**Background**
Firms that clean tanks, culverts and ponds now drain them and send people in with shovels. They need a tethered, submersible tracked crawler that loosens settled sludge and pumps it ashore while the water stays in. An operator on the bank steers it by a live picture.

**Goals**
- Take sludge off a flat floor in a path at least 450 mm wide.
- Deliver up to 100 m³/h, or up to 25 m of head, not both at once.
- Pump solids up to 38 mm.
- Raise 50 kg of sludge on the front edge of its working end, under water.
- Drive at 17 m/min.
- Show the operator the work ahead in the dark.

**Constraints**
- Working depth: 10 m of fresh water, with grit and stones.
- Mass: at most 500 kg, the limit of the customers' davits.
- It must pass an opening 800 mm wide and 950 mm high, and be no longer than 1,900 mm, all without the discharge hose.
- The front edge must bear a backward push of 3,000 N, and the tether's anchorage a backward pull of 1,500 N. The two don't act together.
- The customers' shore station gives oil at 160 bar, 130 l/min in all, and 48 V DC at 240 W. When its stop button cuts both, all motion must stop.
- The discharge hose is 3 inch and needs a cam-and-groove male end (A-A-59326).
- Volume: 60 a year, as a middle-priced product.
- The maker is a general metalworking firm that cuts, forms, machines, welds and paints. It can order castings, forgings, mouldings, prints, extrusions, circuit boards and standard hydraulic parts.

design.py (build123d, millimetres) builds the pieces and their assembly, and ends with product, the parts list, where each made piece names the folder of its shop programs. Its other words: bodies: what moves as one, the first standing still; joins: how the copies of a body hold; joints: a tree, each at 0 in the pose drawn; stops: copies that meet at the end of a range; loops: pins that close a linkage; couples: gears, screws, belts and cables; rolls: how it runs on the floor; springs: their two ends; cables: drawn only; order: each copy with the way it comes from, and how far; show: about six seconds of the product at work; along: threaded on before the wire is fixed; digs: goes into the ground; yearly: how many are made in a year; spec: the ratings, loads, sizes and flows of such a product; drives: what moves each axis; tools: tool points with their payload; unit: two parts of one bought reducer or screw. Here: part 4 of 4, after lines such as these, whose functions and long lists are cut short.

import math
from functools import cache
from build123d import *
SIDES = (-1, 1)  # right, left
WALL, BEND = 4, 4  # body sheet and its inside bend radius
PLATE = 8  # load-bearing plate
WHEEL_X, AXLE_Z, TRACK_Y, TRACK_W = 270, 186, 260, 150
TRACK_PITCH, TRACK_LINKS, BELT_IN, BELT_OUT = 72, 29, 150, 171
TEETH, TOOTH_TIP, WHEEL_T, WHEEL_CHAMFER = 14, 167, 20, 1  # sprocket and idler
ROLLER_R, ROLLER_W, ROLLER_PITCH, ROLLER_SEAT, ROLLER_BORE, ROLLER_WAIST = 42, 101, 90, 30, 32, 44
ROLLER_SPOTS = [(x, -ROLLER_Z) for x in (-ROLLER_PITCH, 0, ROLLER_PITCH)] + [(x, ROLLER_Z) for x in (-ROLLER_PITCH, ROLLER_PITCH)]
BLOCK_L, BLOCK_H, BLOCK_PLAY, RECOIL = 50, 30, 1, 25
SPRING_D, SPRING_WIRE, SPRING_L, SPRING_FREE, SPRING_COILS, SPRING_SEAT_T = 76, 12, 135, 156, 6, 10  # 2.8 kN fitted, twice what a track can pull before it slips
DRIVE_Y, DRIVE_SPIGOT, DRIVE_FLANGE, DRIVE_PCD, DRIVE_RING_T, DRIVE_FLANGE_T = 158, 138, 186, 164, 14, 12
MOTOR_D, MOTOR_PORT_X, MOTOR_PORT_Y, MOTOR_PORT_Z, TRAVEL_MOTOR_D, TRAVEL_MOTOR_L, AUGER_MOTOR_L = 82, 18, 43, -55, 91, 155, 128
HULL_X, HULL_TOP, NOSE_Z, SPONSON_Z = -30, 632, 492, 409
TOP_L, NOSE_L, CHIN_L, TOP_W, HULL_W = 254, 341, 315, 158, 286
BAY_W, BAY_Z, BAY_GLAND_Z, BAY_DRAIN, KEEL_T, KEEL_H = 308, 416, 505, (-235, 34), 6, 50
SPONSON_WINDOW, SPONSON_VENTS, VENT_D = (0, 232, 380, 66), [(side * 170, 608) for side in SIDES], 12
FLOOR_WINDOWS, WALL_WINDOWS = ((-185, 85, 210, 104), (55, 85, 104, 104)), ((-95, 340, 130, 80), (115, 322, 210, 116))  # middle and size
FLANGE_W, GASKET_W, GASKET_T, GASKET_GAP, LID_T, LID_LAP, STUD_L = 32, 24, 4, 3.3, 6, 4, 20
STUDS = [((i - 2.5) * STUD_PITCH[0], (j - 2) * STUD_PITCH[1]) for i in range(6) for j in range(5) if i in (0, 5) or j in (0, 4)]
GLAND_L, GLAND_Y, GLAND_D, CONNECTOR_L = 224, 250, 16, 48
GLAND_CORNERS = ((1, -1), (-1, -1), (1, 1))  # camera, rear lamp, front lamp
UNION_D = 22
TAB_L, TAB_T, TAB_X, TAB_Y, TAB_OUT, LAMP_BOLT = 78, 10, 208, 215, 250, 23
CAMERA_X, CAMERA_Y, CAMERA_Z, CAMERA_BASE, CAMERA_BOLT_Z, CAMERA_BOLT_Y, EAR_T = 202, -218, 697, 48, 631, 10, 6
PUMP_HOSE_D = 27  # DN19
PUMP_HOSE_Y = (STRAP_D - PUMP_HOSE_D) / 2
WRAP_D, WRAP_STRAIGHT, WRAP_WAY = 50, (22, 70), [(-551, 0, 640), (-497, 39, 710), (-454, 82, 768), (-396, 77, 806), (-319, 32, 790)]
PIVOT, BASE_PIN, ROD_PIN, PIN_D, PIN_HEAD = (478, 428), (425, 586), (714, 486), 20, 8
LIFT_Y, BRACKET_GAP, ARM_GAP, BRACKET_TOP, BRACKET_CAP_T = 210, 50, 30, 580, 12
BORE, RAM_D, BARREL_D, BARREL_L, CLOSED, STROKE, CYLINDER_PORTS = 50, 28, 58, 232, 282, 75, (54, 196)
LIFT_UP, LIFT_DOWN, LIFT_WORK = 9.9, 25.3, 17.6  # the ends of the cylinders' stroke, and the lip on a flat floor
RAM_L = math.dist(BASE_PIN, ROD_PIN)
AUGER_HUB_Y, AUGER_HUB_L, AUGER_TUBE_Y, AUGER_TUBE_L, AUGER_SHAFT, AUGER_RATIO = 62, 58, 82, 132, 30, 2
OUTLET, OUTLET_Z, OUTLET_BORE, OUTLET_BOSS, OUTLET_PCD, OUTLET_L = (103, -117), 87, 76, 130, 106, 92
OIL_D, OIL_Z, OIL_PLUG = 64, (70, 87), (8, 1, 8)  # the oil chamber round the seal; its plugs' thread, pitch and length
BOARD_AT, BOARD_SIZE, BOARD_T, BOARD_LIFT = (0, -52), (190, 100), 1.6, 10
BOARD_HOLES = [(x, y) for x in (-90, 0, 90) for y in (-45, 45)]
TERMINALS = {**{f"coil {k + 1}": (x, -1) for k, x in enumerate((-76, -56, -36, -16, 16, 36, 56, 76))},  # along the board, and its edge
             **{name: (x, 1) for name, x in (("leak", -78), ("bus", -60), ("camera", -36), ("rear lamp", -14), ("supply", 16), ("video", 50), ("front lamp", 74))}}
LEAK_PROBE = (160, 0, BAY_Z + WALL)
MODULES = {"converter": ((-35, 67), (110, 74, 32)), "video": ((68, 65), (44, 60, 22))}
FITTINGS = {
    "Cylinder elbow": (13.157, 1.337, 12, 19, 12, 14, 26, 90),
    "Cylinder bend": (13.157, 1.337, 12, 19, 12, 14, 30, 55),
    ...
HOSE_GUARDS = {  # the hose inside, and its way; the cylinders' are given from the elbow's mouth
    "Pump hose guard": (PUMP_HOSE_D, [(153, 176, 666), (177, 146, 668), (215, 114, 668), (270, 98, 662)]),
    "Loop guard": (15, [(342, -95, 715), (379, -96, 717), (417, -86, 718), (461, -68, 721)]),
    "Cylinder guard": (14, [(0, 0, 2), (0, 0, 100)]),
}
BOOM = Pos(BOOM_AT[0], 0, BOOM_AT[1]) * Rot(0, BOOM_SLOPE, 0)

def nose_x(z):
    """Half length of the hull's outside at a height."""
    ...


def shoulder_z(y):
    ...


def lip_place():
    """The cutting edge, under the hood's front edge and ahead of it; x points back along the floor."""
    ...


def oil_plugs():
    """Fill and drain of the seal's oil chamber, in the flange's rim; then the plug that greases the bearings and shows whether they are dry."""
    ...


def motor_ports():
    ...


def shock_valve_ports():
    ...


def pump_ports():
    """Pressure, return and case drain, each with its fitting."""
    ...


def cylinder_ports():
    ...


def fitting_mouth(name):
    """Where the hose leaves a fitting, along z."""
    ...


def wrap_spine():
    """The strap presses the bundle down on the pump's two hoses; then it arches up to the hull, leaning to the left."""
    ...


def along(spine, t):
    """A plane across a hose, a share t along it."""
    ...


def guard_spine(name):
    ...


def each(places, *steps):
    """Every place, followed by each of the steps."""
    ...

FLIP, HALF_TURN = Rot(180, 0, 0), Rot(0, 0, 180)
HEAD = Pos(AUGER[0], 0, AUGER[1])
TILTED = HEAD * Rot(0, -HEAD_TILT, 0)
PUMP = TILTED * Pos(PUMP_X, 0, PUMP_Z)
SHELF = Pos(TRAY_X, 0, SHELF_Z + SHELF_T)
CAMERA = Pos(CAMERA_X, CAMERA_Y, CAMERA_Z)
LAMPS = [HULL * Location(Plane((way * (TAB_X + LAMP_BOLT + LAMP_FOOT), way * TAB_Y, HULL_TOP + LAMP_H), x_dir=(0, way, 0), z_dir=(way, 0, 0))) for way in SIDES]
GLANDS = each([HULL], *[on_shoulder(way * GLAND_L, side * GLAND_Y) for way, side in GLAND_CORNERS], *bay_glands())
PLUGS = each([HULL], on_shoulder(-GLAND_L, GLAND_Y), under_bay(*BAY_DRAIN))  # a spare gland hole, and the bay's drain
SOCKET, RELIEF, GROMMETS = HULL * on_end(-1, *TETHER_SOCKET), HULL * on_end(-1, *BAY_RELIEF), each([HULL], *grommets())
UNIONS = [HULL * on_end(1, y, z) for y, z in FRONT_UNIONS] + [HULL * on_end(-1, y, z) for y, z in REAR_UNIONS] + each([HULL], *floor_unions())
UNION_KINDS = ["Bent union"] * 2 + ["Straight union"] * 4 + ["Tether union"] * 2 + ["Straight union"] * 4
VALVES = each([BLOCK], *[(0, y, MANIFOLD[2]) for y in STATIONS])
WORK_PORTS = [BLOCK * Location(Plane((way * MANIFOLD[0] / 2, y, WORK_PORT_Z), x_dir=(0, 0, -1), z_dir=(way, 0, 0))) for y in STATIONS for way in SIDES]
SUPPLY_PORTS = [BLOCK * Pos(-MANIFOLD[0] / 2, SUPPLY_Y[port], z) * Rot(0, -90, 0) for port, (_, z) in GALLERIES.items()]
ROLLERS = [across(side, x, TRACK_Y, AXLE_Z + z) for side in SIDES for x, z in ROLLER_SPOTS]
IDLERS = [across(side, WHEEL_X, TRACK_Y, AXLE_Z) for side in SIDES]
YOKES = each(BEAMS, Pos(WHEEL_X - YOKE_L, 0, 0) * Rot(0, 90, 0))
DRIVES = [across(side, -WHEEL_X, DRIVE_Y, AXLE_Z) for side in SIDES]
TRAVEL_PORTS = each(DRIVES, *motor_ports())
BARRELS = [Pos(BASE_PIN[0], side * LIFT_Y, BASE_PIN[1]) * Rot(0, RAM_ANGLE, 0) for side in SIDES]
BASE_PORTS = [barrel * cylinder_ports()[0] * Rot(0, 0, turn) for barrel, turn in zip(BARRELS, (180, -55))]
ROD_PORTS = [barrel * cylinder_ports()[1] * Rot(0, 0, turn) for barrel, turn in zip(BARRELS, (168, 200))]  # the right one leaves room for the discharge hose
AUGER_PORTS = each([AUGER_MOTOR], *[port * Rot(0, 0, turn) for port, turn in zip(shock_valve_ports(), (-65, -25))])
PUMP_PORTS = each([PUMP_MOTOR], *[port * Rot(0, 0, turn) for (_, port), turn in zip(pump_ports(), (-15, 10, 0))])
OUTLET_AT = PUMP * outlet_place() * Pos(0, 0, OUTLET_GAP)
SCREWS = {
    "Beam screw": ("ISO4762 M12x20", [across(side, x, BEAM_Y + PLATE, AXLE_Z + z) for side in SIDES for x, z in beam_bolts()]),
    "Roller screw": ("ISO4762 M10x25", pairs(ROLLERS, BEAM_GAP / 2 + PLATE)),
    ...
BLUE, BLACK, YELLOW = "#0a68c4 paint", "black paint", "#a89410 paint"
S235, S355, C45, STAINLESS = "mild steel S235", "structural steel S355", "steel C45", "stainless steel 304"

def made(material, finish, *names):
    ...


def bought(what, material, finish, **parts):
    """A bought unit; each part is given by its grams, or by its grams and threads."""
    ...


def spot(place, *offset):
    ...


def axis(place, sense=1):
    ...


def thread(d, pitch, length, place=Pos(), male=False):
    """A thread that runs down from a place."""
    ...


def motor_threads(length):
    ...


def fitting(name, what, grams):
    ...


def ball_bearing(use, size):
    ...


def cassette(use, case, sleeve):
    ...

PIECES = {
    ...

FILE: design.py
    **made(S355, YELLOW, "Pump housing"),
    **made("phosphor bronze", "bronze", "Pivot bush"),
    **made("aluminium 6061-T6", "anodised aluminium", "Manifold"),
    **made("aluminium 5052-H32", "aluminium", "Electrical plate"),
    **made("rubber NBR", "black rubber", "Lid gasket", "Outlet gasket"),
    **made("acetal (POM)", "white plastic", "Bumper"),
    **made("ASA", "#0a5cb4 plastic", "Motor cap"),
    **made("FR4", "green", "Driver board"),
    **{name: {"bought": standard, "material": "stainless steel 316", "finish": "stainless steel"} for name, (standard, _) in SCREWS.items()},
    **{name: {"bought": standard, "material": "stainless steel 316", "finish": "stainless steel"} for name, standard in
       (("Set screw", "ISO4026 M8x12"), ("Dome nut", "DIN1587 M8"), ("Bumper nut", "ISO7040 M10"), ("Tension nut", "ISO7040 M16"),
        ("Saddle nut", "ISO7040 M8"), ("Strap nut", "ISO7040 M6"), ("Bumper washer", "ISO7089 M10"),
        ("Motor cap washer", "ISO7089 M8"), ("Lid washer", "ISO7089 M8"), ("Cap washer", "ISO7089 M8"))},
    **ball_bearing("Roller", "6203"), **ball_bearing("Idler", "6205"),
    **bought("taper roller bearing 30305, 25 x 62 x 18.25", "bearing steel 100Cr6", "ground steel", Thrust_bearing_inner=174, Thrust_bearing_outer=86),  # the impeller's thrust seats it; the 6305 opposes it
    **bought("ball bearing 6305-2RS C3, 25 x 62 x 17", "bearing steel 100Cr6", "ground steel", Pump_bearing_inner=75, Pump_bearing_outer=155),
    **bought("stainless ball bearing 6006-2RS, 30 x 55 x 13", "stainless steel 420", "ground steel", Auger_bearing_inner=40, Auger_bearing_outer=80),
    **bought("taper roller bearing 32008, 40 x 68 x 19", "bearing steel 100Cr6", "ground steel", Taper_bearing_cup=90, Taper_bearing_cone=180),
    **bought("bearing lock nut KM8, M40 x 1.5, self-locking", "steel", "steel", Bearing_nut=(80, thread(40, 1.5, 9, Pos(0, 0, 9)))),
    **cassette("Roller", 14, 10), **cassette("Idler", 28, 16), **cassette("Drive", 32, 20),
    **bought("rotary shaft seal 36 x 55 x 7 for 5 bar, stainless spring, nbr", "rubber NBR", "black rubber", Auger_seal=20),
    **bought("O-ring 82 x 2, nbr", "rubber NBR", "black rubber", **{"Drive O-ring": 1, "Pump O-ring": 1}),
    **bought("open grommet 42 x 50 for 4 mm sheet, nbr", "rubber NBR", "black rubber", Grommet=11),
    **bought("shim ring DIN988 20 x 28 x 0.5, stainless", STAINLESS, "stainless steel", Impeller_shim=1.2),  # more of them close the vanes' gap as they wear
    **bought("coupling sleeve, 25 keyed bore to SAE 11-tooth spline, hardened, 200 N m", "case-hardening steel 16MnCr5", "blackened steel", Pump_coupling=320),
    **bought("taper plug DIN906 M8 x 1, stainless", "stainless steel 316", "stainless steel", Oil_plug=(2.6, thread(*OIL_PLUG, male=True))),
    **bought("end cover seal 40 x 7, nbr", "rubber NBR", "black rubber", Hub_plug=10),
    **bought("double mechanical seal cartridge 25 x 48 x 32, silicon carbide faces in oil, held by its O-rings and drive screws", "stainless steel 316", "stainless steel", Seal_seat=160, Seal_sleeve=110),
    **bought("parallel key DIN6885 A 8 x 7 x 28, steel C45", C45, "bright steel", Drive_key=11.5),
    **bought("parallel key DIN6885 A 8 x 7 x 20, steel C45", C45, "bright steel", Pump_key=8),
    **bought("parallel key DIN6885 A 6 x 6 x 28, stainless", "stainless steel 316", "stainless steel", Impeller_key=7.5),
    **bought("weld stud M8 x 20, ISO 13918 PT, stainless", STAINLESS, "stainless steel", Lid_stud=(7, thread(8, 1.25, STUD_L - 2, Pos(0, 0, STUD_L), True))),
    **bought("rubber track 150 x 72 x 29, steel cords and cores", "rubber", "black rubber", Track=19000),
    **bought("orbital hydraulic motor 200 cm3, SAE A flange, 160 bar", "cast iron", BLACK, Travel_motor=(6300, *motor_threads(TRAVEL_MOTOR_L)), Travel_motor_shaft=410),
    **bought("orbital hydraulic motor 80 cm3, SAE A flange, 160 bar", "cast iron", "#0a5cb4 paint", Auger_motor=(5300, *motor_threads(AUGER_MOTOR_L)), Auger_motor_shaft=410),
    **bought("hydraulic gear motor 33 cm3, group 2, SAE A flange, 11-tooth spline, rear ports G3/4, case drain G1/4, 200 bar, 2500 rpm", "cast iron", "nickel-plated steel",
             Pump_motor=(5400, *[thread(*FITTINGS[kind][:2], 18, port) for kind, port in pump_ports()]), Pump_motor_shaft=290),
    **bought("sealed bevel gearbox 2:1, crown wheel 120, through shaft 30, 350 N m", "cast iron", BLACK, Gearbox_case=7200, Gearbox_input=750, Gearbox_output=1750),
    **bought("dual cross-port relief valve for orbital motors, G1/2, 60 l/min, set to 140 bar", "steel", BLACK,  # a jammed auger gets 320 N m at most
             Shock_valve=(750, *[thread(*FITTINGS["Motor elbow"][:3], port, True) for port in motor_ports()], *[thread(*FITTINGS["Motor elbow"][:2], 16, port) for port in shock_valve_ports()])),
    **bought("hydraulic cylinder 50/28 x 75, stainless, bronze-bushed eyes for 20 mm pins, 160 bar", STAINLESS, "stainless steel",
             Cylinder_barrel=(2600, *[thread(*FITTINGS["Cylinder elbow"][:2], 13, port) for port in cylinder_ports()]), Cylinder_rod=1650),
    **bought("pressure-compensated proportional valve ISO 4401-03, 4/3 closed centre, 24 V 30 W coils", "cast iron", "dark grey paint",
             Valve=1900),
    **fitting("Bent union", "bulkhead union M22 x 1.5 with bonded seal and DN12 hose bend", 230),
    **fitting("Straight union", "bulkhead union M22 x 1.5 with bonded seal and DN12 hose end", 200),
    **fitting("Tether union", "bulkhead union M22 x 1.5 with bonded seal and DN12 hose elbow", 240),
    **fitting("Pump elbow", "hose elbow G3/4, DN19", 320), **fitting("Drain elbow", "hose elbow G1/4, DN6 drain", 70),
    **bought("enclosure relief valve M22 x 1.5 with O-ring, opens at 0.3 bar, 60 l/min, pull to vent", "stainless steel 316", "stainless steel", Bay_relief=(90, thread(UNION_D, 1.5, 14, male=True))),
    **fitting("Motor elbow", "hose elbow G1/2, DN12", 190), **fitting("Motor hose end", "hose end G1/2, DN12", 160),
    **fitting("Cylinder elbow", "hose elbow G1/4, DN6", 85), **fitting("Cylinder bend", "hose bend G1/4, DN6", 80), **fitting("Long elbow", "long-drop hose elbow G1/4, DN6", 100),
    **fitting("Work port end", "hose end M14 x 1.5, DN8", 80), **fitting("Supply hose end", "hose end M18 x 1.5, DN10", 100),
    **bought("branch tee M14 x 1.5 with two DN8 hose ends, 250 bar", "stainless steel 316", "stainless steel", Work_port_tee=(120, thread(*FITTINGS["Work port end"][:3], male=True))),
    **bought("bulkhead lock nut M22 x 1.5", "stainless steel 316", "stainless steel", Union_nut=(14, thread(UNION_D, 1.5, 7, Pos(0, 0, 7)))),
    **bought("screw plug DIN908 M18 x 1.5 with bonded seal", "steel", "zinc steel", Gallery_plug=(32, thread(18, 1.5, 12, male=True))),
    **bought("screw plug DIN908 M8 x 1 with bonded seal", "steel", "zinc steel", Port_plug=(5, thread(8, 1, 8, male=True))),
    **bought("cable gland M16 x 1.5, cable 5 to 9 mm, with O-ring, IP68", "brass", "nickel-plated", Cable_gland=(28, thread(GLAND_D, 1.5, 10, male=True))),
    **bought("underwater bulkhead connector M16 x 1.5 with O-ring and keyed cable plug, 8 pins, 10 A", "brass", "black rubber", Tether_connector=(70, thread(GLAND_D, 1.5, 10, male=True))),
    **bought("blanking plug M16 x 1.5 with O-ring, IP68", "brass", "nickel-plated", Blanking_plug=(19, thread(GLAND_D, 1.5, 8, male=True))),
    **bought("gland lock nut M16 x 1.5", "brass", "nickel-plated", Gland_nut=(4, thread(GLAND_D, 1.5, 3, Pos(0, 0, 3)))),
    **bought("spiral hose wrap 50 mm", "HDPE", "black plastic", Hose_wrap=190),
    **bought("spiral hose guard for 27 mm hose", "HDPE", "black plastic", Pump_hose_guard=20),
    **bought("spiral hose guard for 12 to 16 mm hose", "HDPE", "black plastic", Loop_guard=9, Cylinder_guard=7),
    **bought("cable tie 8 x 300", "PA6", "black plastic", Cable_tie=5),
    **bought("pipe saddle clamp 70 mm, two holes, stainless", STAINLESS, "stainless steel", Hose_strap=58),
    **bought("underwater LED lamp 24 V 30 W, IP68, potted lead", "aluminium", "#d2d4d6 paint", Lamp=1900, Lamp_lens=40),
    **bought("underwater 1080p camera with worm-driven tilt motor, 24 V 12 W, IP68", "stainless steel 316", "stainless steel", Camera_head=800, Camera_window=10,
             Camera_base=(450, *[thread(6, 1, 12, Location(Plane((way * CAMERA_BASE / 2, y * CAMERA_BOLT_Y, CAMERA_BOLT_Z - CAMERA_Z), z_dir=(way, 0, 0))))
                                 for way in SIDES for y in SIDES])),
    **bought("self-adhesive red reflector 26 x 28", "acrylic", "#d81e1e plastic", Reflector=2.6),
    **bought("DC converter 48 V to 24 V, 15 A, 360 W, potted, with input fuse", "aluminium", "aluminium", Converter=520),
    **bought("video transmitter over twisted pair, 24 V 3 W", "aluminium", "black anodised aluminium", Video_transmitter=90),
    **bought("stainless float switch for water and oil, reed contact, 5 V", STAINLESS, "stainless steel", Leak_probe=40),
    **bought("hexagon standoff M3 x 10, male-female, 5.5 across flats, brass", "brass", "brass",
             Board_standoff=(2, thread(3, 0.5, 6, male=True), thread(3, 0.5, 6, Pos(0, 0, BOARD_LIFT)))),
}
PIECES["Lamp lens"].update(material="glass", finish="frosted glass")
PIECES["Camera window"].update(material="glass", finish="clear")
PIECES["Camera base"].update(finish="black paint")
PIECES["Cylinder rod"].update(finish="chrome")
for guard in HOSE_GUARDS:
    PIECES[guard].update(flexible=True)

HANDS = ("right", "left")
UP, DOWN, AHEAD, BACK = [0, 0, 1], [0, 0, -1], [1, 0, 0], [-1, 0, 0]
OUT = [[0, side, 0] for side in SIDES]
ALONG, AGAINST = axis(TILTED), axis(TILTED, -1)  # the head's tilted upright


def few(name, count=None, group=0):
    """The names of a piece's copies: so many, or the share of one side or sub-assembly."""
    count = count or len(SCREWS[name][1])
    return [f"{name}-{group * count + k + 1}" for k in range(count)]


def one(group, *names):
    return [f"{name}-{group + 1}" for name in names]


def several(group=0, **counts):
    return [copy for name, count in counts.items() for copy in few(name.replace("_", " "), count, group)]


def join(how, first, others):
    return [[first, other, how] for other in others]


def join_each(how, firsts, seconds):
    return [[a, b, how] for a, b in zip(firsts, seconds)]


def put(names, way=None, travel=80):
    step = {"put": [names] if isinstance(names, str) else names}
    return {**step, "from": way, "travel": travel} if way else step


def lead_in(names, *moves):
    """The moves lead from its place outward."""
    return {"put": names, "path": [[round(v, 3) for v in move] for move in moves]}


def drive_in(name, count=None, group=0, travel=10):
    """Screws go in along their axes; those that point the same way go in together."""
    standard, places = SCREWS[name]
    ways = {}
    for copy in few(name, count, group):
        ways.setdefault(tuple(axis(places[int(copy.rpartition("-")[2]) - 1])), []).append(copy)
    return [put(names, list(way), int(standard.rpartition("x")[2]) + travel) for way, names in ways.items()]


def built(name, *steps):
    return {"group": name, "steps": list(steps)}


def hinge(name, on, place, way=None, **more):
    return {"name": name, "type": "hinge", "on": on, "moves": name, "at": spot(place), "axis": way or axis(place), **more}


def rings(use, number):
    return [f"{use} bearing inner-{number}", f"{use} bearing outer-{number}"]


def wheel_parts(use, k):
    return few(f"{use} bearing outer", 2, k) + few(f"{use} seal", 2, k)


def wheel_joins(use, shell, k):
    return join("press", f"{shell}-{k + 1}", wheel_parts(use, k)) + join("press", f"{use} axle-{k + 1}", few(f"{use} seal sleeve", 2, k))


def wheel_steps(use, k, place):
    """A bearing, the axle, the second bearing, then both seals."""
    outer, inner = axis(place), axis(place, -1)
    return [put(rings(use, 2 * k + 1), outer, 40), put(f"{use} axle-{k + 1}", inner, 120), put(rings(use, 2 * k + 2), inner, 40),
            *[put(one(2 * k + n, f"{use} seal", f"{use} seal sleeve"), way, 20) for n, way in enumerate((outer, inner))]]


def cylinder_fittings(k):
    return [("Cylinder bend-1", "Long elbow-1")[k], f"Cylinder elbow-{k + 1}"]


def bodies():
    result = {"hull": one(0, "Right tub", "Left tub"), "camera": one(0, "Camera head", "Camera window")}
    for k, hand in enumerate(HANDS):
        result[f"{hand} sprocket"] = one(k, "Sprocket", "Sprocket hub", "Bearing nut", "Hub plug", "Drive seal sleeve", "Travel motor shaft") + several(k, Taper_bearing_cone=2, Sprocket_screw=6)
        result[f"{hand} yoke"] = one(k, "Idler yoke", "Idler axle", "Tension rod", "Tension nut") + several(k, Slide_block=2, Idler_screw=2, Idler_bearing_inner=2, Idler_seal_sleeve=2)
        result[f"{hand} idler"] = one(k, "Idler disc", "Idler hub") + wheel_parts("Idler", k)
        result[f"{hand} barrel"] = one(k, "Cylinder barrel", "Cylinder guard") + cylinder_fittings(k)
        result[f"{hand} rod"] = one(k, "Cylinder rod")
    for k in range(len(ROLLERS)):
        result[f"roller {k + 1}"] = one(k, "Roller") + wheel_parts("Roller", k)
    result["head"] = [
        *one(0, "Hood", "Hood upstand", "Grille", "Grille stiffener", "Scraper lip", "Duct wall", "Duct floor", "Pump deck", "Drive cowl", "Cowl front", "Motor plate",
             "Gearbox case", "Torque tube", "Tube collar", "Auger motor", "Shock valve", "Motor cap", "Motor cap washer", "Trough liner", "Stripper bar", "Throat floor", "Grille rail", "Foot rail",
             "Wear plate", "Pump casing", "Outlet gasket", "Outlet coupling", "Pump housing", "Pump O-ring", "Seal seat", "Bearing sleeve", "Pump motor", "Drain elbow"),
        *several(End_plate=2, Throat_cheek=2, Outer_arm=2, Inner_arm=2, Arm_web=2, Pivot_boss=2, Pivot_bush=4, Rod_pin=2, Bearing_cap=2, Auger_bearing_outer=2, Auger_seal=4,
                 Cap_washer=8, Motor_elbow=2, Pump_elbow=2, Oil_plug=3, Pump_bearing_outer=1, Thrust_bearing_outer=1), *several(2, Pin_keeper=2, Lock_screw=2),
        *[copy for use in ("Grille", "Lip", "Cap", "Neck", "Auger motor", "Motor cap", "Casing", "Housing", "Pump motor", "Outlet") for copy in few(f"{use} screw")]]
    result["auger"] = several(Auger_tube=2, Auger_hub=2, Auger_stub=2, Set_screw=2, Right_flight=2, Left_flight=2, Auger_bearing_inner=2, Gearbox_output=1)
    result["auger motor"] = several(Auger_motor_shaft=1, Auger_coupling=2, Drive_shaft=1, Drive_key=2, Gearbox_input=1)
    result["impeller"] = one(0, "Impeller", "Impeller key", "Impeller washer", "Impeller screw", "Pump shaft", "Pump key", "Pump coupling", "Pump motor shaft", "Seal sleeve",
                             "Impeller shim", "Pump bearing inner", "Thrust bearing inner")
    return result


def joints():
    across_way = OUT[1]
    result = [{**hinge("lift", "hull", Pos(PIVOT[0], 0, PIVOT[1]), across_way, range=[-LIFT_UP, LIFT_DOWN]), "moves": "head"},
              hinge("auger", "head", HEAD, across_way), hinge("auger motor", "head", TILTED), hinge("impeller", "head", PUMP),
              hinge("camera", "hull", CAMERA, across_way, range=[-25, 25])]
    for k, hand in enumerate(HANDS):
        result += [hinge(f"{hand} sprocket", "hull", DRIVES[k] * Pos(0, 0, TRACK_Y - DRIVE_Y), across_way),
                   {**hinge(f"{hand} yoke", "hull", IDLERS[k], AHEAD, range=[-RECOIL, 0]), "type": "slide"},
                   hinge(f"{hand} idler", f"{hand} yoke", IDLERS[k], across_way),
                   hinge(f"{hand} barrel", "hull", BARRELS[k], across_way),
                   {**hinge(f"{hand} rod", f"{hand} barrel", BARRELS[k], axis(BARRELS[k] * Rot(0, 90, 0)), range=[CLOSED - RAM_L, CLOSED + STROKE - RAM_L]), "type": "slide"}]
    return result + [hinge(f"roller {k + 1}", "hull", place, across_way) for k, place in enumerate(ROLLERS)]

def joins():
    """Welds are MAG fillet and corner seams, unbroken round the valve bay; the lid studs are arc stud welds; the side panels and the leak probe are bonded with polyurethane.
    All screws without a lock nut get medium thread locker; the impeller's gets the strong kind, and it alone is listed as glued."""
    result = [["Right tub-1", "Left tub-1", "weld"], *join("weld", "Keel-1", one(0, "Front plate", "Rear plate")),
              *join("weld", "Valve bay-1", one(0, "Front plate", "Rear plate", "Lid flange", "Keel", "Valve tray")),
              *join("weld", "Right tub-1", ["Hull side-1", "Right corner-1", "Left corner-2"]), *join("weld", "Left tub-1", ["Left hull side-1", "Right corner-2", "Left corner-1"]),
              *join("weld", "Trim weight-1", ["Rear plate-1", "Trim weight-2"]),
              *join("weld", "Front plate-1", several(Hull_side=1, Left_hull_side=1, Lift_bracket=4) + ["Right corner-1", "Left corner-1", "Lid flange-1"]),
              *join("weld", "Rear plate-1", several(Hull_side=1, Left_hull_side=1, Bumper_bracket=2) + ["Right corner-2", "Left corner-2", "Lid flange-1", "Tail boom-1"]),
              *join("weld", "Hull side-1", ["Right corner-1", "Left corner-2", "Lid flange-1", "Lamp tab-1", "Cable guard-1", *few("Camera ear", 2)]),
              *join("weld", "Left hull side-1", ["Right corner-2", "Left corner-1", "Lid flange-1", "Lamp tab-2", "Lamp tab-3"]),
              *join("weld", "Lid flange-1", few("Lid stud", len(STUDS))), *join_each("weld", few("Cross pad", 4), few("Cross member", 2) * 2),
              *join("weld", "Valve tray-1", few("Shelf post", 4)), *join_each("weld", few("Lift bracket", 4), few("Bracket cap", 2) * 2),
              ["Saddle flare-1", "Boom saddle-1", "weld"], ["Reflector-1", "Camera base-1", "glue"], ["Hose strap-1", "Hose wrap-1", "clamp"],
              ["Leak probe-1", "Valve bay-1", "glue"], *join_each("glue", few("Side panel", 2), one(0, "Hull side", "Left hull side")), ["Cable tie-1", "Hose wrap-1", "tie"],
              *join("weld", "Hood-1", several(Trough_liner=1, Stripper_bar=1, Throat_floor=1, Throat_cheek=2)), ["Trough liner-1", "Stripper bar-1", "weld"],
              *join("weld", "Throat floor-1", several(Throat_cheek=2, Duct_floor=1)), *join("weld", "Duct floor-1", few("Throat cheek", 2)),
              *join("weld", "Hood-1", several(End_plate=2, Hood_upstand=1, Outer_arm=2, Inner_arm=2, Pump_deck=1, Duct_floor=1, Drive_cowl=1)),
              *join("weld", "Duct wall-1", several(Outer_arm=2, Pump_deck=1, Duct_floor=1)), *join("weld", "Drive cowl-1", one(0, "Cowl front", "Motor plate")),
              *join_each("weld", few("Pin keeper", 6), few("Lift bracket", 2) * 2 + few("Inner arm", 2)), ["Tube collar-1", "Torque tube-1", "weld"], ["Impeller screw-1", "Pump shaft-1", "glue"],
              ["Seal seat-1", "Pump housing-1", "press"], ["Seal sleeve-1", "Pump shaft-1", "press"],
              *join("press", "Pump shaft-1", one(0, "Thrust bearing inner", "Pump bearing inner"))]
    for k, hand in enumerate(HANDS):
        result += [*join("weld", f"{hand.title()} tub-1", several(Front_plate=1, Rear_plate=1, Cross_member=2) + one(k, "Drive ring")),
                   *join("weld", f"Inner beam plate-{k + 1}", several(k, Beam_web=2, Spring_seat=1)), *join("weld", f"Outer beam plate-{k + 1}", several(k, Beam_web=2, Guard_standoff=4)),
                   *join("weld", f"Idler yoke-{k + 1}", several(k, Slide_block=2, Tension_rod=1)), [*one(k, "Idler disc", "Idler hub"), "weld"], *wheel_joins("Idler", "Idler hub", k),
                   *join("press", f"Drive housing-{k + 1}", several(k, Taper_bearing_cup=2, Drive_seal=1)), *join("press", f"Sprocket hub-{k + 1}", several(k, Taper_bearing_cone=2, Hub_plug=1, Drive_seal_sleeve=1)),
                   *join("weld", f"End plate-{k + 1}", one(0, "Grille rail", "Foot rail", "Hood upstand", "Trough liner", "Stripper bar")),
                   *join("weld", f"Outer arm-{k + 1}", one(k, "Arm web", "Pivot boss") + one(0, "Pump deck", "Duct floor")),
                   *join("weld", f"Inner arm-{k + 1}", one(k, "Arm web", "Pivot boss") + ["Pump deck-1"]), *join("press", f"Pivot boss-{k + 1}", few("Pivot bush", 2, k)),
                   *join("weld", f"Auger tube-{k + 1}", one(k, "Auger hub", "Auger stub") + few(f"{hand.title()} flight", 2)),
                   *join("press", f"Bearing cap-{k + 1}", several(k, Auger_bearing_outer=1, Auger_seal=2))]
    return result + [entry for k in range(len(ROLLERS)) for entry in wheel_joins("Roller", "Roller", k)]


def hull_steps():
    steps = [put("Right tub-1"), put("Left tub-1", OUT[1]), put("Trim weight-2", BACK), put("Trim weight-1", BACK),
             put(few("Cross member", 2), OUT[0], 400)]
    for k, out in enumerate(OUT):
        steps += [put(few("Cross pad", 2, k), out, 130), put(one(k, "Drive ring"), out, 130)]
    steps += [put("Front plate-1", AHEAD, 120), put("@valve bay", BACK, 700), put("Rear plate-1", BACK, 120), put("Hull side-1", OUT[0], 150), put("Left hull side-1", OUT[1], 150),
              put("Right corner-1", [1, -1, 0]), put("Left corner-1", [1, 1, 0]), put("Right corner-2", [-1, 1, 0]), put("Left corner-2", [-1, -1, 0]),
              put("Lid flange-1", UP), put(few("Lid stud", len(STUDS)), UP), put(few("Lift bracket", 2), AHEAD), put(few("Lift bracket", 2, 1), AHEAD),
              put(few("Pin keeper", 4), AHEAD), put(few("Bracket cap", 2), UP), put(few("Lamp tab", 3), UP), put(few("Camera ear", 2), UP), put("Cable guard-1", UP), put("Tail boom-1", BACK), put(few("Bumper bracket", 2), BACK)]
    bay = [put("Valve bay-1"), put("Keel-1", DOWN), put("Valve tray-1", UP, 250), put(few("Shelf post", 4), UP, 250)]
    return [built("valve bay", *bay), built("hull", *steps), put("@hull")]


def track_steps(k):
    hand, out, inward = HANDS[k], OUT[k], OUT[1 - k]
    rollers = range(k * len(ROLLER_SPOTS), (k + 1) * len(ROLLER_SPOTS))
    steps = [built(f"{hand} idler", put(one(k, "Idler hub")), put(one(k, "Idler disc"), out), *wheel_steps("Idler", k, IDLERS[k])),
             built(f"{hand} yoke", put(one(k, "Idler yoke")), put(one(k, "Tension rod"), BACK), put(f"Slide block-{2 * k + 1}", out), put(f"Slide block-{2 * k + 2}", inward),
                   put(f"@{hand} idler", AHEAD, 220), *drive_in("Idler screw", 2, k), put(one(k, "Recoil spring"), BACK, 170)),
             *[built(f"roller {n + 1}", put(one(n, "Roller")), *wheel_steps("Roller", n, ROLLERS[n])) for n in rollers]]
    beam = [put(one(k, "Inner beam plate")), put(one(k, "Spring seat"), out), put(f"Beam web-{2 * k + 1}", UP), put(f"Beam web-{2 * k + 2}", DOWN), put(one(k, "Outer beam plate"), out),
            put(few("Guard standoff", 4, k), out), put(f"@{hand} yoke", AHEAD, 380), put(one(k, "Tension nut"), BACK, 130),
            *[put(f"@roller {n + 1}", UP if z > 0 else DOWN) for n, (_, z) in zip(rollers, ROLLER_SPOTS)], *drive_in("Roller screw", 2 * len(ROLLER_SPOTS), k)]
    drive = [put(one(k, "Drive housing")), put(f"Taper bearing cup-{2 * k + 1}", inward), put(f"Taper bearing cup-{2 * k + 2}", out), put(f"Taper bearing cone-{2 * k + 2}", out),
             put(one(k, "Drive seal", "Drive seal sleeve"), out), put(one(k, "Sprocket hub"), out, 100), put(f"Taper bearing cone-{2 * k + 1}", inward), put(one(k, "Bearing nut"), inward),
             put(one(k, "Hub plug"), out), put(one(k, "Drive O-ring"), inward), put(one(k, "Travel motor", "Travel motor shaft"), inward), *drive_in("Travel motor screw", 2, k)]
    return steps + [built(f"{hand} beam", *beam), built(f"{hand} drive", *drive), put(f"@{hand} drive", out, 300), *drive_in("Drive screw", 6, k),
                    put(f"@{hand} beam", out, 130), *drive_in("Beam screw", 4, k, 150), lead_in(one(k, "Sprocket"), (0, 19 * SIDES[k], 0), (-280, 0, 0)),
                    *drive_in("Sprocket screw", 6, k),
                    {"put": one(k, "Track"), "in_place": "wound"},  # an endless track, levered on from the side with the idler drawn back
                    put(one(k, "Track guard"), out), *drive_in("Guard screw", 4, k)]


def way_out(place):
    """From a place on a wall, along its z, then out through the lid's opening or a window underneath."""
    free = (place * Pos(0, 0, 35)).position
    if abs(free.X - HULL_X) > nose_x(max(free.Z, SPONSON_Z)) or free.Z > shoulder_z(free.Y):
        return [free - place.position]
    if abs(free.Y) < BAY_W / 2 and free.Z > BAY_Z:
        x, y = (math.copysign(half - FLANGE_W - 25, v) for half, v in ((TOP_L, free.X - HULL_X), (TOP_W, free.Y)))
        return [free - place.position, (0, 0, max(NOSE_Z - free.Z, 1)), (HULL_X + x - free.X, 0, 0), (0, y - free.Y, 0), (0, 0, 220)]
    x, y, *_ = SPONSON_WINDOW if free.Z > BAY_Z else FLOOR_WINDOWS[0]
    return [free - place.position, (HULL_X + x - free.X, math.copysign(y, free.Y) - free.Y, 0), (0, 0, -free.Z)]


def wall_steps():
    """Each fitting goes through its wall, and gets its nut from the other side."""
    walls = [("Union nut", [*UNIONS, RELIEF], [*several(Bent_union=2, Straight_union=4, Tether_union=2), *few("Straight union", 4, 1), "Bay relief-1"]),
             ("Gland nut", [*GLANDS, SOCKET, *PLUGS], several(Cable_gland=len(GLANDS), Tether_connector=1, Blanking_plug=len(PLUGS)))]
    steps = []
    for nut, places, names in walls:
        for k, (place, name) in enumerate(zip(places, names)):
            steps += [lead_in([name], *way_out(place)), lead_in(one(k, nut), *way_out(place * FLIP))]
    return steps + [put(one(k, "Grommet"), axis(place), 40) for k, place in enumerate(GROMMETS)]


def inside_steps():
    block = [put("Manifold-1"), put(few("Port plug", 4), AHEAD), *[put(few("Gallery plug", 2, k), out) for k, out in enumerate(OUT)],
             put(few("Supply hose end", 2), BACK), put([*few("Work port end", 6)[::2], "Work port tee-1"], BACK), put([*few("Work port end", 6)[1::2], "Work port tee-2"], AHEAD),
             put(few("Valve", 4), UP), *drive_in("Valve screw")]
    shelf = [put("Electrical plate-1"), put(few("Board standoff", len(BOARD_HOLES)), UP), put("Driver board-1", UP), *drive_in("Board screw"),
             put(one(0, "Converter", "Video transmitter"), UP), *drive_in("Module screw")]
    return [put("Leak probe-1", UP, 240), lead_in(few("Motor hose end", 4), (0, 0, 30), (110, 0, 0), (0, 0, -260)), built("valve block", *block), put("@valve block", UP, 240), *drive_in("Manifold screw"),
            built("electrics", *shelf), put("@electrics", UP, 200), *drive_in("Plate screw")]


def head_steps():
    forward = axis(TILTED * Rot(0, 90, 0))
    rearward = [-v for v in forward]
    steps, frame = [], [put("Hood-1"), put("Hood upstand-1", UP), put("Trough liner-1", forward, 250), put("Stripper bar-1", forward, 200),
                        put("End plate-1", OUT[0]), put("End plate-2", OUT[1]), put(one(0, "Grille rail", "Foot rail"), forward),
                        put("Drive cowl-1", ALONG), put("Cowl front-1", forward), put("Motor plate-1", ALONG), put("Pump deck-1", rearward)]
    for k, hand in enumerate(HANDS):
        steps += [built(f"{hand} arm", put(one(k, "Outer arm")), put(one(k, "Pivot boss"), OUT[1 - k]), put(one(k, "Arm web"), OUT[1 - k]), put(one(k, "Inner arm"), OUT[1 - k]),
                        put(one(4 + k, "Pin keeper"), OUT[1 - k])),
                  built(f"{hand} auger", put(one(k, "Auger tube")), put(one(k, "Auger hub"), OUT[1 - k]), put(one(k, "Auger stub"), OUT[k]),
                        put(f"{hand.title()} flight-1", OUT[1 - k], 120), put(f"{hand.title()} flight-2", OUT[k], 150)),
                  built(f"{hand} cap", put(one(k, "Bearing cap")), put(rings("Auger", k + 1), OUT[1 - k]), *[put(seal, OUT[1 - k]) for seal in few("Auger seal", 2, k)])]
        frame += [put(f"@{hand} arm", [-2, 0, 1], 300)]
    frame += [put("Duct wall-1", AGAINST, 200), put("Duct floor-1", [-1, 0, -2], 200), put(few("Throat cheek", 2), DOWN), put("Throat floor-1", DOWN)]
    rotor = [put("Pump shaft-1"), put("Thrust bearing inner-1", AGAINST, 100), put(rings("Pump", 1), ALONG), put("Pump key-1", forward)]
    pump = [put("Pump housing-1"), put("Thrust bearing outer-1", ALONG, 130), put("@pump rotor", ALONG, 190), put(one(0, "Seal seat", "Seal sleeve"), AGAINST), put("Bearing sleeve-1", ALONG), put("Pump coupling-1", ALONG), put("Pump O-ring-1", ALONG),
            *[put(one(k, "Oil plug"), axis(PUMP * plug), 30) for k, plug in enumerate(oil_plugs())],
            put(one(0, "Pump motor", "Pump motor shaft"), ALONG), *drive_in("Pump motor screw"), put("Pump casing-1", AGAINST, 130), *drive_in("Housing screw"), put("Impeller shim-1", AGAINST),
            {"put": ["Impeller key-1"], "path": [[8 * v for v in forward], [80 * v for v in AGAINST]]}, put("Impeller-1", AGAINST), put("Impeller washer-1", AGAINST), *drive_in("Impeller screw"),
            put("Outlet gasket-1", UP), put("Outlet coupling-1", UP), *drive_in("Outlet screw"), put("Drain elbow-1", ALONG), put(few("Pump elbow", 2), ALONG)]
    head = [*frame, put(["Pivot bush-1", "Pivot bush-4"], OUT[0], 30), put(["Pivot bush-2", "Pivot bush-3"], OUT[1], 30), put("Scraper lip-1", axis(HEAD * lip_place(), -1)),
            lead_in(few("Lip screw"), Vector(axis(HEAD * lip_place())) * 15, (-20, 0, 90), (150, 0, 0)), put("@auger", forward, 260), put("@right cap", OUT[0]), put("@left cap", OUT[1]),
            *[put(few("Cap washer", 4, k), out) for k, out in enumerate(OUT)], *drive_in("Cap screw"),
            put("@torque tube", ALONG, 230), *drive_in("Neck screw", travel=100), put("@auger shaft", ALONG, 190), put(one(0, "Auger motor", "Auger motor shaft"), ALONG), *drive_in("Auger motor screw"),
            put("Motor cap-1", ALONG), put("Motor cap washer-1", ALONG), *drive_in("Motor cap screw"), put("Shock valve-1", OUT[1]), put(few("Motor elbow", 2), OUT[1]),
            put("Wear plate-1", ALONG, 200), put("@pump", ALONG, 300), *drive_in("Casing screw"),
            put("Grille stiffener-1", forward), put("Grille-1", forward), *drive_in("Grille screw")]
    return steps + [
        built("auger", put(one(0, "Gearbox case", "Gearbox input", "Gearbox output")), put("@right auger", OUT[0]), put("@left auger", OUT[1]), put(few("Set screw", 2), BACK, 110)),
        built("auger shaft", put("Drive shaft-1"), put(few("Drive key", 2), forward), put("Auger coupling-1", AGAINST), put("Auger coupling-2", ALONG)),
        built("torque tube", put("Torque tube-1"), put("Tube collar-1", ALONG)), built("pump rotor", *rotor), built("pump", *pump), built("head", *head), put("@head", AHEAD, 250)]


def closing_steps():
    steps = []
    for k, out in enumerate(OUT):
        steps += [put(one(k, "Cylinder barrel", "Cylinder rod"), UP, 120), put([f"Bracket pin-{k + 1}", f"Bracket pin-{k + 3}", f"Rod pin-{k + 1}"], out, 90),
                  put(few("Lock screw")[k::2], UP, 25), put(cylinder_fittings(k), axis(BARRELS[k]), 40), put(one(k, "Side panel"), out)]
    return steps + [*[put(one(k, "Lamp", "Lamp lens"), UP) for k in range(2)],
                    *drive_in("Lamp screw"), *drive_in("Tab screw"), *drive_in("Earth screw"), *drive_in("Clip screw"), put(one(0, "Camera base", "Camera head", "Camera window"), UP),
                    *drive_in("Camera screw"), put("Reflector-1", OUT[0]),
                    put(few("Bumper", 2), BACK), put(few("Bumper washer", 2), DOWN), *drive_in("Bumper screw"), put(few("Bumper nut", 2), UP, 80),
                    built("bundle", put("Hose wrap-1"), put("Hose strap-1", axis(BOOM), 120)), put("@bundle", axis(BOOM), 120), *drive_in("Strap screw"), put(few("Strap nut", 2), axis(BOOM), 100),
                    built("saddle", put("Boom saddle-1"), put("Saddle flare-1", axis(BOOM))), put("@saddle", axis(BOOM)), *drive_in("Saddle screw"),
                    *[lead_in(few("Saddle nut", 2, k), (0, -11 * side, 0), Vector(axis(BOOM * Rot(0, -90, 0))) * 120) for k, side in enumerate(SIDES)],
                    put("Lid gasket-1", UP, 20), lead_in(["Lid-1"], (0, 0, STUD_L), (15, 0, 0), (0, -6, 0), (0, 0, 220)),  # the lid is eased past the lamps' fins
                    *[lead_in(few(name, len(STUDS) // 2, k), (0, 0, 24), (-60 * way, 0, 0), (0, 0, 220)) for name in ("Lid washer", "Dome nut") for k, way in enumerate(SIDES)],
                    {"put": several(Pump_hose_guard=1, Loop_guard=1, Cylinder_guard=2), "in_place": "wound"}, {"put": ["Cable tie-1"], "in_place": "tied"}]


def leaving(place, body="hull"):
    return [body, spot(place), axis(place)]


def entering(place, body="hull"):
    return [body, spot(place), axis(place, -1)]


# Where each hose and lead passes between its two ends; those to the head are long enough for its whole stroke
WAYS = {
    "tether 1": [(-305, 2, 773), (-299, -22, 745), (-308, -43, 710)], "tether 2": [(-300, 21, 763), (-298, 3, 734), (-310, -11, 701)],
    "valve supply": [(-261, -11, 546), (-223, -3, 489)], "valve return": [(-264, -52, 546), (-230, -65, 473)],
    "tether 3": [(-559, 18, 589), (-476, 41, 634), (-421, 99, 651), (-377, 175, 620)], "pump supply inside": [(-264, 201, 497), (-133, 188, 497)],
    "pump supply shoulder": [(46, 222, 641), (104, 214, 660)],
    "pump supply": [(325, 98, 636), (365, 101, 584), (406, 91, 499), (462, 52, 455), (534, -9, 460), (582, -51, 530), (571, -54, 626), (489, -45, 694)],
    "tether 4": [(-571, -24, 574), (-516, -19, 541), (-479, 7, 490), (-436, 99, 403)], "pump return inside": [(-236, 129, 344)],
    "pump return": [(345, 130, 351), (418, 125, 364), (494, 101, 419), (550, 78, 545), (540, 63, 632), (478, 47, 688)], "tether 5": [(-282, 2, 727), (-339, 43, 624), (-394, 117, 536), (-409, 105, 427)],
    "pump drain inside": [(108, 108, 375)], "pump drain": [(374, 102, 387), (496, 78, 459), (496, 20, 637)], "loop": [(298, -84, 685), (314, -88, 703)],
    "auger A": [(504, -26, 722), (516, 11, 691), (494, 96, 512), (568, 132, 460)], "auger B": [(403, 78, 571), (453, 113, 507), (507, 126, 494), (548, 128, 509)],
    "auger A inside": [(-264, -15, 499), (-238, -101, 520), (-97, -117, 537), (36, -103, 549)], "auger B inside": [(196, 70, 506)],
    "right lower": [(314, -126, 713), (375, -135, 725), (445, -198, 707)], "right raise": [(393, -124, 619), (441, -144, 652)],
    "right lower inside": [(-244, -63, 447), (-247, -127, 491), (-173, -140, 531), (66, -131, 553)], "right raise inside": [(119, -48, 441), (199, -108, 487)],
    "right track A inside": [(-211, -82, 489), (-234, -90, 470)], "right track A": [], "right track B inside": [(67, -75, 488), (87, -75, 469)],
    "right track B": [(27, -88, 282), (-103, -112, 326), (-226, -118, 363)], "left lower": [(349, 135, 633), (380, 146, 615), (441, 153, 547), (531, 125, 556), (567, 126, 613)],
    "left raise": [(399, 114, 617), (451, 129, 651)], "left lower inside": [(-264, 7, 473), (-252, 95, 471), (-140, 134, 492), (61, 133, 533)],
    "left raise inside": [(112, 1, 487), (189, 97, 491)], "left track A inside": [(-211, 82, 489), (-234, 90, 470)], "left track A": [],
    "left track B inside": [(67, 75, 488), (87, 75, 469)], "left track B": [(19, 68, 280), (-116, 55, 332), (-236, 67, 366)],
    "tether cable": [(-326, -20, 721), (-392, -6, 674), (-413, 68, 649)], "48 V": [(-260, 104, 577)],
    "picture out": [(-258, 128, 581), (0, 146, 583), (54, 124, 596)], "bus": [(-263, 78, 585), (-211, 42, 598)], "24 V": [(-32, 67, 612), (-31, 45, 612)],
    "video supply": [(-44, 62, 606), (-42, 35, 604)], "leak": [(96, 16, 568), (43, 26, 612), (-41, 38, 631), (-116, 34, 637)],
    "camera": [(93, -268, 659), (143, -294, 624), (184, -275, 612)], "camera sponson": [],
    "camera inside": [(122, -102, 572), (-1, -99, 621), (-156, -49, 627), (-176, -10, 627), (-148, 22, 623), (-120, 22, 616)],
    "picture in": [(159, -100, 503), (123, -31, 565)], "rear lamp": [(-255, -225, 667), (-244, -249, 651), (-250, -267, 623)], "rear lamp sponson": [],
    "rear lamp inside": [(-253, -91, 547), (-211, -40, 597), (-176, -10, 618), (-139, 14, 629), (-114, 25, 624), (-93, 18, 616)],
    "front lamp": [(196, 225, 667), (185, 247, 651), (190, 266, 623)], "front lamp sponson": [], "front lamp inside": [(175, 101, 520), (134, 79, 555), (68, 62, 603)],
    "spare": [(365, 215, 753)], "coil 1": [(-128, -128, 606), (-95, -121, 592), (-88, -92, 578)], "coil 2": [(-111, -128, 605), (-82, -125, 590), (-53, -88, 576)],
    "coil 3": [(-85, -129, 598), (-65, -107, 574), (-75, -60, 569)], "coil 4": [(-73, -127, 593), (-58, -106, 568), (-55, -54, 568)],
    "coil 5": [(-68, -116, 556), (-81, -58, 582), (-84, -4, 578)], "coil 6": [(-45, -134, 628), (-72, -144, 607), (-76, -102, 568)],
    "coil 7": [(-35, -134, 591), (-63, -108, 564), (-76, -44, 560)], "coil 8": [(-23, -136, 607), (-57, -112, 587), (-63, -44, 579)],
}


def line(d, *stretches, finish="black rubber"):
    """A hose or lead: fixed points, and between them the names of its ways. The far half of a way moves with its far end, and each point's direction follows its neighbours."""
    fixed = [part if isinstance(part[0], list) else [part] for part in stretches[::2]]
    through = list(fixed[0])
    for name, end in zip(stretches[1::2], fixed[1:]):
        way = WAYS[name]
        points = [Vector(point) for point in (through[-1][1], *way, end[0][1])]
        through += [[end[0][0] if 2 * k >= len(way) else "hull", list(point), [round(v, 3) for v in (points[k + 2] - points[k]).normalized()]] for k, point in enumerate(way)] + end
    return {"d": d, "finish": finish, "through": through}


def in_guard(name):
    return [leaving(Location(along(guard_spine(name), k / 5))) for k in range(6)]


def in_grommet(k, aside=0, lean=0):
    """The hoses come in at the rear and go out toward the front."""
    return (leaving if k % 2 else entering)(GROMMETS[k] * Pos(aside, 0, -WALL / 2) * Rot(0, lean, 0))


def tether_way(x, y):
    """Along the tail boom and through the wrap, x over and y beside the bundle's middle. The tether goes on to the shore from the boom's mouth."""
    return [leaving(Location(along(wrap_spine(), 0)) * Pos(y, x, -WRAP_STRAIGHT[0])), *[leaving(Location(along(wrap_spine(), k / 16)) * Pos(y, x)) for k in range(17)]]


def in_boom(side):
    """One of the pump's hoses, on the boom's floor as far as the strap. The supply then climbs over the left wall, the return arches down through the slot."""
    return [leaving(BOOM * Pos(x, side * PUMP_HOSE_Y, WALL + PUMP_HOSE_D / 2) * Rot(0, 90, 0)) for x in (0, WRAP_STRAIGHT[1])]


def hoses():
    """The station gives 160 bar at the robot, through the 1 inch lines of its reel: 45 l/min to the four valves in DN12,
    83 straight to the pump motor in DN19, at 4.9 m/s, a return for each, and a drain for the pump motor's case.
    All are compact two-braid hose for a third of the SAE bend radius, and leave the room over the outlet to the 3 inch discharge hose."""
    unions = [place * fitting_mouth(kind) for place, kind in zip(UNIONS, UNION_KINDS)]
    nipples = each(UNIONS, Pos(0, 0, -FITTINGS["Bent union"][2]) * FLIP)
    work, travel = each(WORK_PORTS, fitting_mouth("Work port end")), each(TRAVEL_PORTS, fitting_mouth("Motor hose end"))
    supply, auger = each(SUPPLY_PORTS, fitting_mouth("Supply hose end")), each(AUGER_PORTS, fitting_mouth("Motor elbow"))
    pump = [entering(place * fitting_mouth(kind), "head") for place, (kind, _) in zip(PUMP_PORTS, pump_ports())]
    result = [line(19, tether_way(0, -10), "tether 1", entering(unions[6])), line(19, tether_way(0, 10), "tether 2", entering(unions[7])),
              line(18, leaving(nipples[7]), "valve supply", entering(supply[0])), line(18, leaving(nipples[6]), "valve return", entering(supply[1])),
              line(PUMP_HOSE_D, in_boom(1), "tether 3", in_grommet(0, lean=30), "pump supply inside", in_grommet(1, lean=32), "pump supply shoulder", in_guard("Pump hose guard"), "pump supply", pump[0]),
              line(PUMP_HOSE_D, in_boom(-1), "tether 4", in_grommet(2, 7), "pump return inside", in_grommet(3, 7), "pump return", pump[1]),
              line(12, tether_way(14, 0), "tether 5", in_grommet(2, -14), "pump drain inside", in_grommet(3, -14), "pump drain", pump[2]),
              line(15, leaving(unions[1]), "loop", in_guard("Loop guard"), "auger A", entering(auger[0], "head")), line(15, leaving(unions[4]), "auger B", entering(auger[1], "head")),
              line(14, leaving(work[4]), "auger A inside", entering(nipples[1])), line(14, leaving(work[5]), "auger B inside", entering(nipples[4]))]
    for k, hand in enumerate(HANDS):
        base, rod = BASE_PORTS[k] * fitting_mouth(("Cylinder bend", "Long elbow")[k]), ROD_PORTS[k] * fitting_mouth("Cylinder elbow")
        lift = each(WORK_PORTS[2:4], fitting_mouth(("Work port branch", "Work port end")[k]))
        guarded = [entering(rod * Pos(point), f"{hand} barrel") for point in (HOSE_GUARDS["Cylinder guard"][1][-1], (0, 0, 0))]
        result += [line(14, leaving(unions[2 * k]), f"{hand} lower", entering(base, f"{hand} barrel")), line(14, leaving(unions[3 + 2 * k]), f"{hand} raise", guarded),
                   line(14, leaving(lift[0]), f"{hand} lower inside", entering(nipples[2 * k])), line(14, leaving(lift[1]), f"{hand} raise inside", entering(nipples[3 + 2 * k]))]
        for n, (port, motor) in enumerate(zip("AB", sorted(travel[2 * k:2 * k + 2], key=lambda place: -place.position.X))):
            result += [line(14, leaving(work[6 * k + n]), f"{hand} track {port} inside", entering(nipples[8 + 2 * k + n])),
                       line(14, leaving(unions[8 + 2 * k + n]), f"{hand} track {port}", entering(motor))]
    return result


def leads():
    glands = [(place * Pos(0, 0, 21), place * Pos(0, 0, -10) * FLIP) for place in GLANDS]
    plug, pins, board = SOCKET * Pos(0, 0, CONNECTOR_L), SOCKET * Pos(0, 0, -10) * FLIP, SHELF * Pos(*BOARD_AT, BOARD_LIFT + BOARD_T + 5)

    def terminal(name):
        x, row = TERMINALS[name]
        return board * Pos(x, row * (BOARD_SIZE[1] / 2 - 1)) * Rot(-90 * row, 0, 0)

    def socket(name, way, y=0):
        (x0, y0), (long, _, high) = MODULES[name]
        return SHELF * Pos(x0 + way * long / 2, y0 + y, high / 2) * Rot(0, 90 * way, 0)

    def through_gland(k, d, start, name):
        """One unbroken lead, from a lamp or the camera through the glands of the shoulder and the valve bay to the board."""
        shoulder, bay = ([entering(outside), leaving(inside)] for outside, inside in glands[k::len(GLAND_CORNERS)])
        return line(d, start, name, shoulder, f"{name} sponson", bay, f"{name} inside", entering(terminal(name)))

    return [line(8, tether_way(-12, 0), "tether cable", entering(plug)), line(6, leaving(pins), "48 V", entering(socket("converter", -1))),
            line(4, leaving(pins), "picture out", entering(socket("video", 1, 15))), line(4, leaving(pins), "bus", entering(terminal("bus"))),
            line(5, leaving(socket("converter", 1, 10)), "24 V", entering(terminal("supply"))), line(3, leaving(socket("video", -1, 10)), "video supply", entering(terminal("video"))),
            line(4, leaving(Pos(LEAK_PROBE) * Pos(0, 0, 30)), "leak", entering(terminal("leak"))),
            through_gland(0, 7, leaving(CAMERA * Pos(-56, 0, 0) * Rot(0, -90, 0), "camera"), "camera"), line(4, leaving(glands[len(GLAND_CORNERS)][1]), "picture in", entering(socket("video", 1, -15))),
            through_gland(1, 7, leaving(LAMPS[0] * Pos(0, -18, 3) * FLIP), "rear lamp"), through_gland(2, 7, leaving(LAMPS[1] * Pos(0, -18, 3) * FLIP), "front lamp"),
            line(8, leaving(LAMPS[1] * Pos(0, 58, 76)), "spare", ["hull", [385, TAB_Y, 754], AHEAD], finish="#e8d8b0 plastic"),  # the front lamp's spare lead, sealed at its end
            *[line(4, leaving(terminal(f"coil {k + 1}")), f"coil {k + 1}", entering(coil)) for k, coil in enumerate(each(VALVES, *[Pos(way * 44, 0, 60) * Rot(0, -90 * way, 0) for way in SIDES]))]]


product = {
    "name": "Tracked hydraulic dredging robot",
    "yearly": 60,
    "pieces": PIECES,
    "bodies": bodies(),
    "joins": joins(),
    "joints": joints(),
    "stops": [stop for k, hand in enumerate(HANDS) for stop in ({"joint": f"{hand} yoke", "at": 0, "between": one(k, "Tension nut", "Spring seat")},
                                                                 {"joint": f"{hand} yoke", "at": -RECOIL, "between": [f"Slide block-{2 * k + 1}", f"Outer beam plate-{k + 1}"]})],
    "loops": [{"between": [f"{hand} rod", "head"], "at": [ROD_PIN[0], side * LIFT_Y, ROD_PIN[1]], "axis": OUT[1]} for hand, side in zip(HANDS, SIDES)],
    "couples": [{"follows": "auger motor", "drive": "auger", "ratio": AUGER_RATIO, "between": ["Gearbox input-1", "Gearbox output-1"], "unit": True},
                *[{"follows": f"{hand} idler", "drive": f"{hand} sprocket", "between": one(k, "Idler disc", "Sprocket"), "belt": f"Track-{k + 1}"} for k, hand in enumerate(HANDS)]],
    "rolls": {"along": AHEAD, "wheels": [[f"{hand} sprocket", f"Sprocket-{k + 1}"] for k, hand in enumerate(HANDS)], "driven_by": "right sprocket"},
    "springs": [{"copy": f"Recoil spring-{k + 1}", "from": [f"{hand} yoke", spot(YOKES[k])], "to": ["hull", spot(YOKES[k], 0, 0, -SPRING_L)]} for k, hand in enumerate(HANDS)],
    "drives": [*[{"joint": f"{hand} sprocket", "by": one(k, "Travel motor", "Travel motor shaft"), "rated": 330, "peak": 420, "speed": 102} for k, hand in enumerate(HANDS)],
               {"joint": "lift", "by": one(0, "Cylinder barrel", "Cylinder rod"), "rated": 3400, "peak": 4000, "speed": 10},  # both cylinders, piped in parallel; one is named
               {"joint": "auger", "by": one(0, "Auger motor", "Auger motor shaft"), "rated": 280, "peak": 320, "speed": 1200},
               {"joint": "impeller", "by": one(0, "Pump motor", "Pump motor shaft"), "rated": 70, "peak": 75, "speed": 15000},
               {"joint": "camera", "by": one(0, "Camera base", "Camera head"), "rated": 2, "peak": 3, "speed": 30, "brake": True}],  # no brake, but a self-locking worm
    "tools": [{"on": "Scraper lip-1", "at": spot(HEAD * lip_place()), "payload_kg": 50}],
    "digs": one(0, "Scraper lip", "Hood", "Grille") + few("End plate", 2),
    # Rails: 48 V from the shore station through the tether, fused there at 6 A; its stop button cuts this rail and the oil, and all spools spring to centre.
    #   24 V from the 15 A converter, fused at 10 A on the driver board: 6.9 A at work, 8.2 while the head lifts too; 5 V 0.5 A from the board's regulator.
    # Right track, lift, auger and left track: two 1.25 A coils each, on the board's switches Q1 to Q8, whose shunts close the current loops; one two-core lead a coil.
    # Lamps, 1.25 A each: Q9 and Q10, fused at 2 A each. Camera with its tilt motor, 0.5 A and RS-485: J11, fused at 1 A;
    # Leak probe: a float switch, which oil lifts as water does, on J15. Commands: RS-485 pair in the tether. Pump motor: its own hose, switched at the station.
    "cables": hoses() + leads(),
    "order": hull_steps() + wall_steps() + track_steps(0) + track_steps(1) + inside_steps() + head_steps() + closing_steps(),
    "show": [{"move": {"camera": 20, "lift": -LIFT_UP}, "seconds": 1},
             {"move": {"lift": LIFT_WORK, "auger": 180, "impeller": 360}, "seconds": 1.5},
             {"move": {"right sprocket": 360, "left sprocket": 360, "auger": 900, "impeller": 1800, "camera": -10,
                       **{f"roller {k + 1}": round(math.degrees(TEETH * TRACK_PITCH / ROLLER_R)) for k in range(len(ROLLERS))}}, "seconds": 3.5, "steady": True},
             {"move": {"lift": 0, "camera": 0, "auger": 1080, "impeller": 2160}, "seconds": 1.5}],
    "spec": {"grams": 380000, "volts": 48, "watts": 240,
             "loads": [{"in": "Lid-1", "bar": 1},  # 10 m of water, which presses from outside
                       {"in": "Manifold-1", "bar": 160}, {"in": "Pump casing-1", "bar": 2.5},  # the oil, 25 m of head
                       {"on": "Scraper lip-1", "newtons": 3000, "way": BACK}, {"on": "Tail boom-1", "newtons": 1500, "way": BACK}],  # the most that each bears, not together: the tracks' push on a dry floor, the tether's drag
             "flows": [{"of": "water", "bar": 2.5, "in": spot(PUMP, 0, 0, -PLATE / 2), "out": spot(OUTLET_AT, 0, 0, OUTLET_L - 5), "bore": 38}]},
}
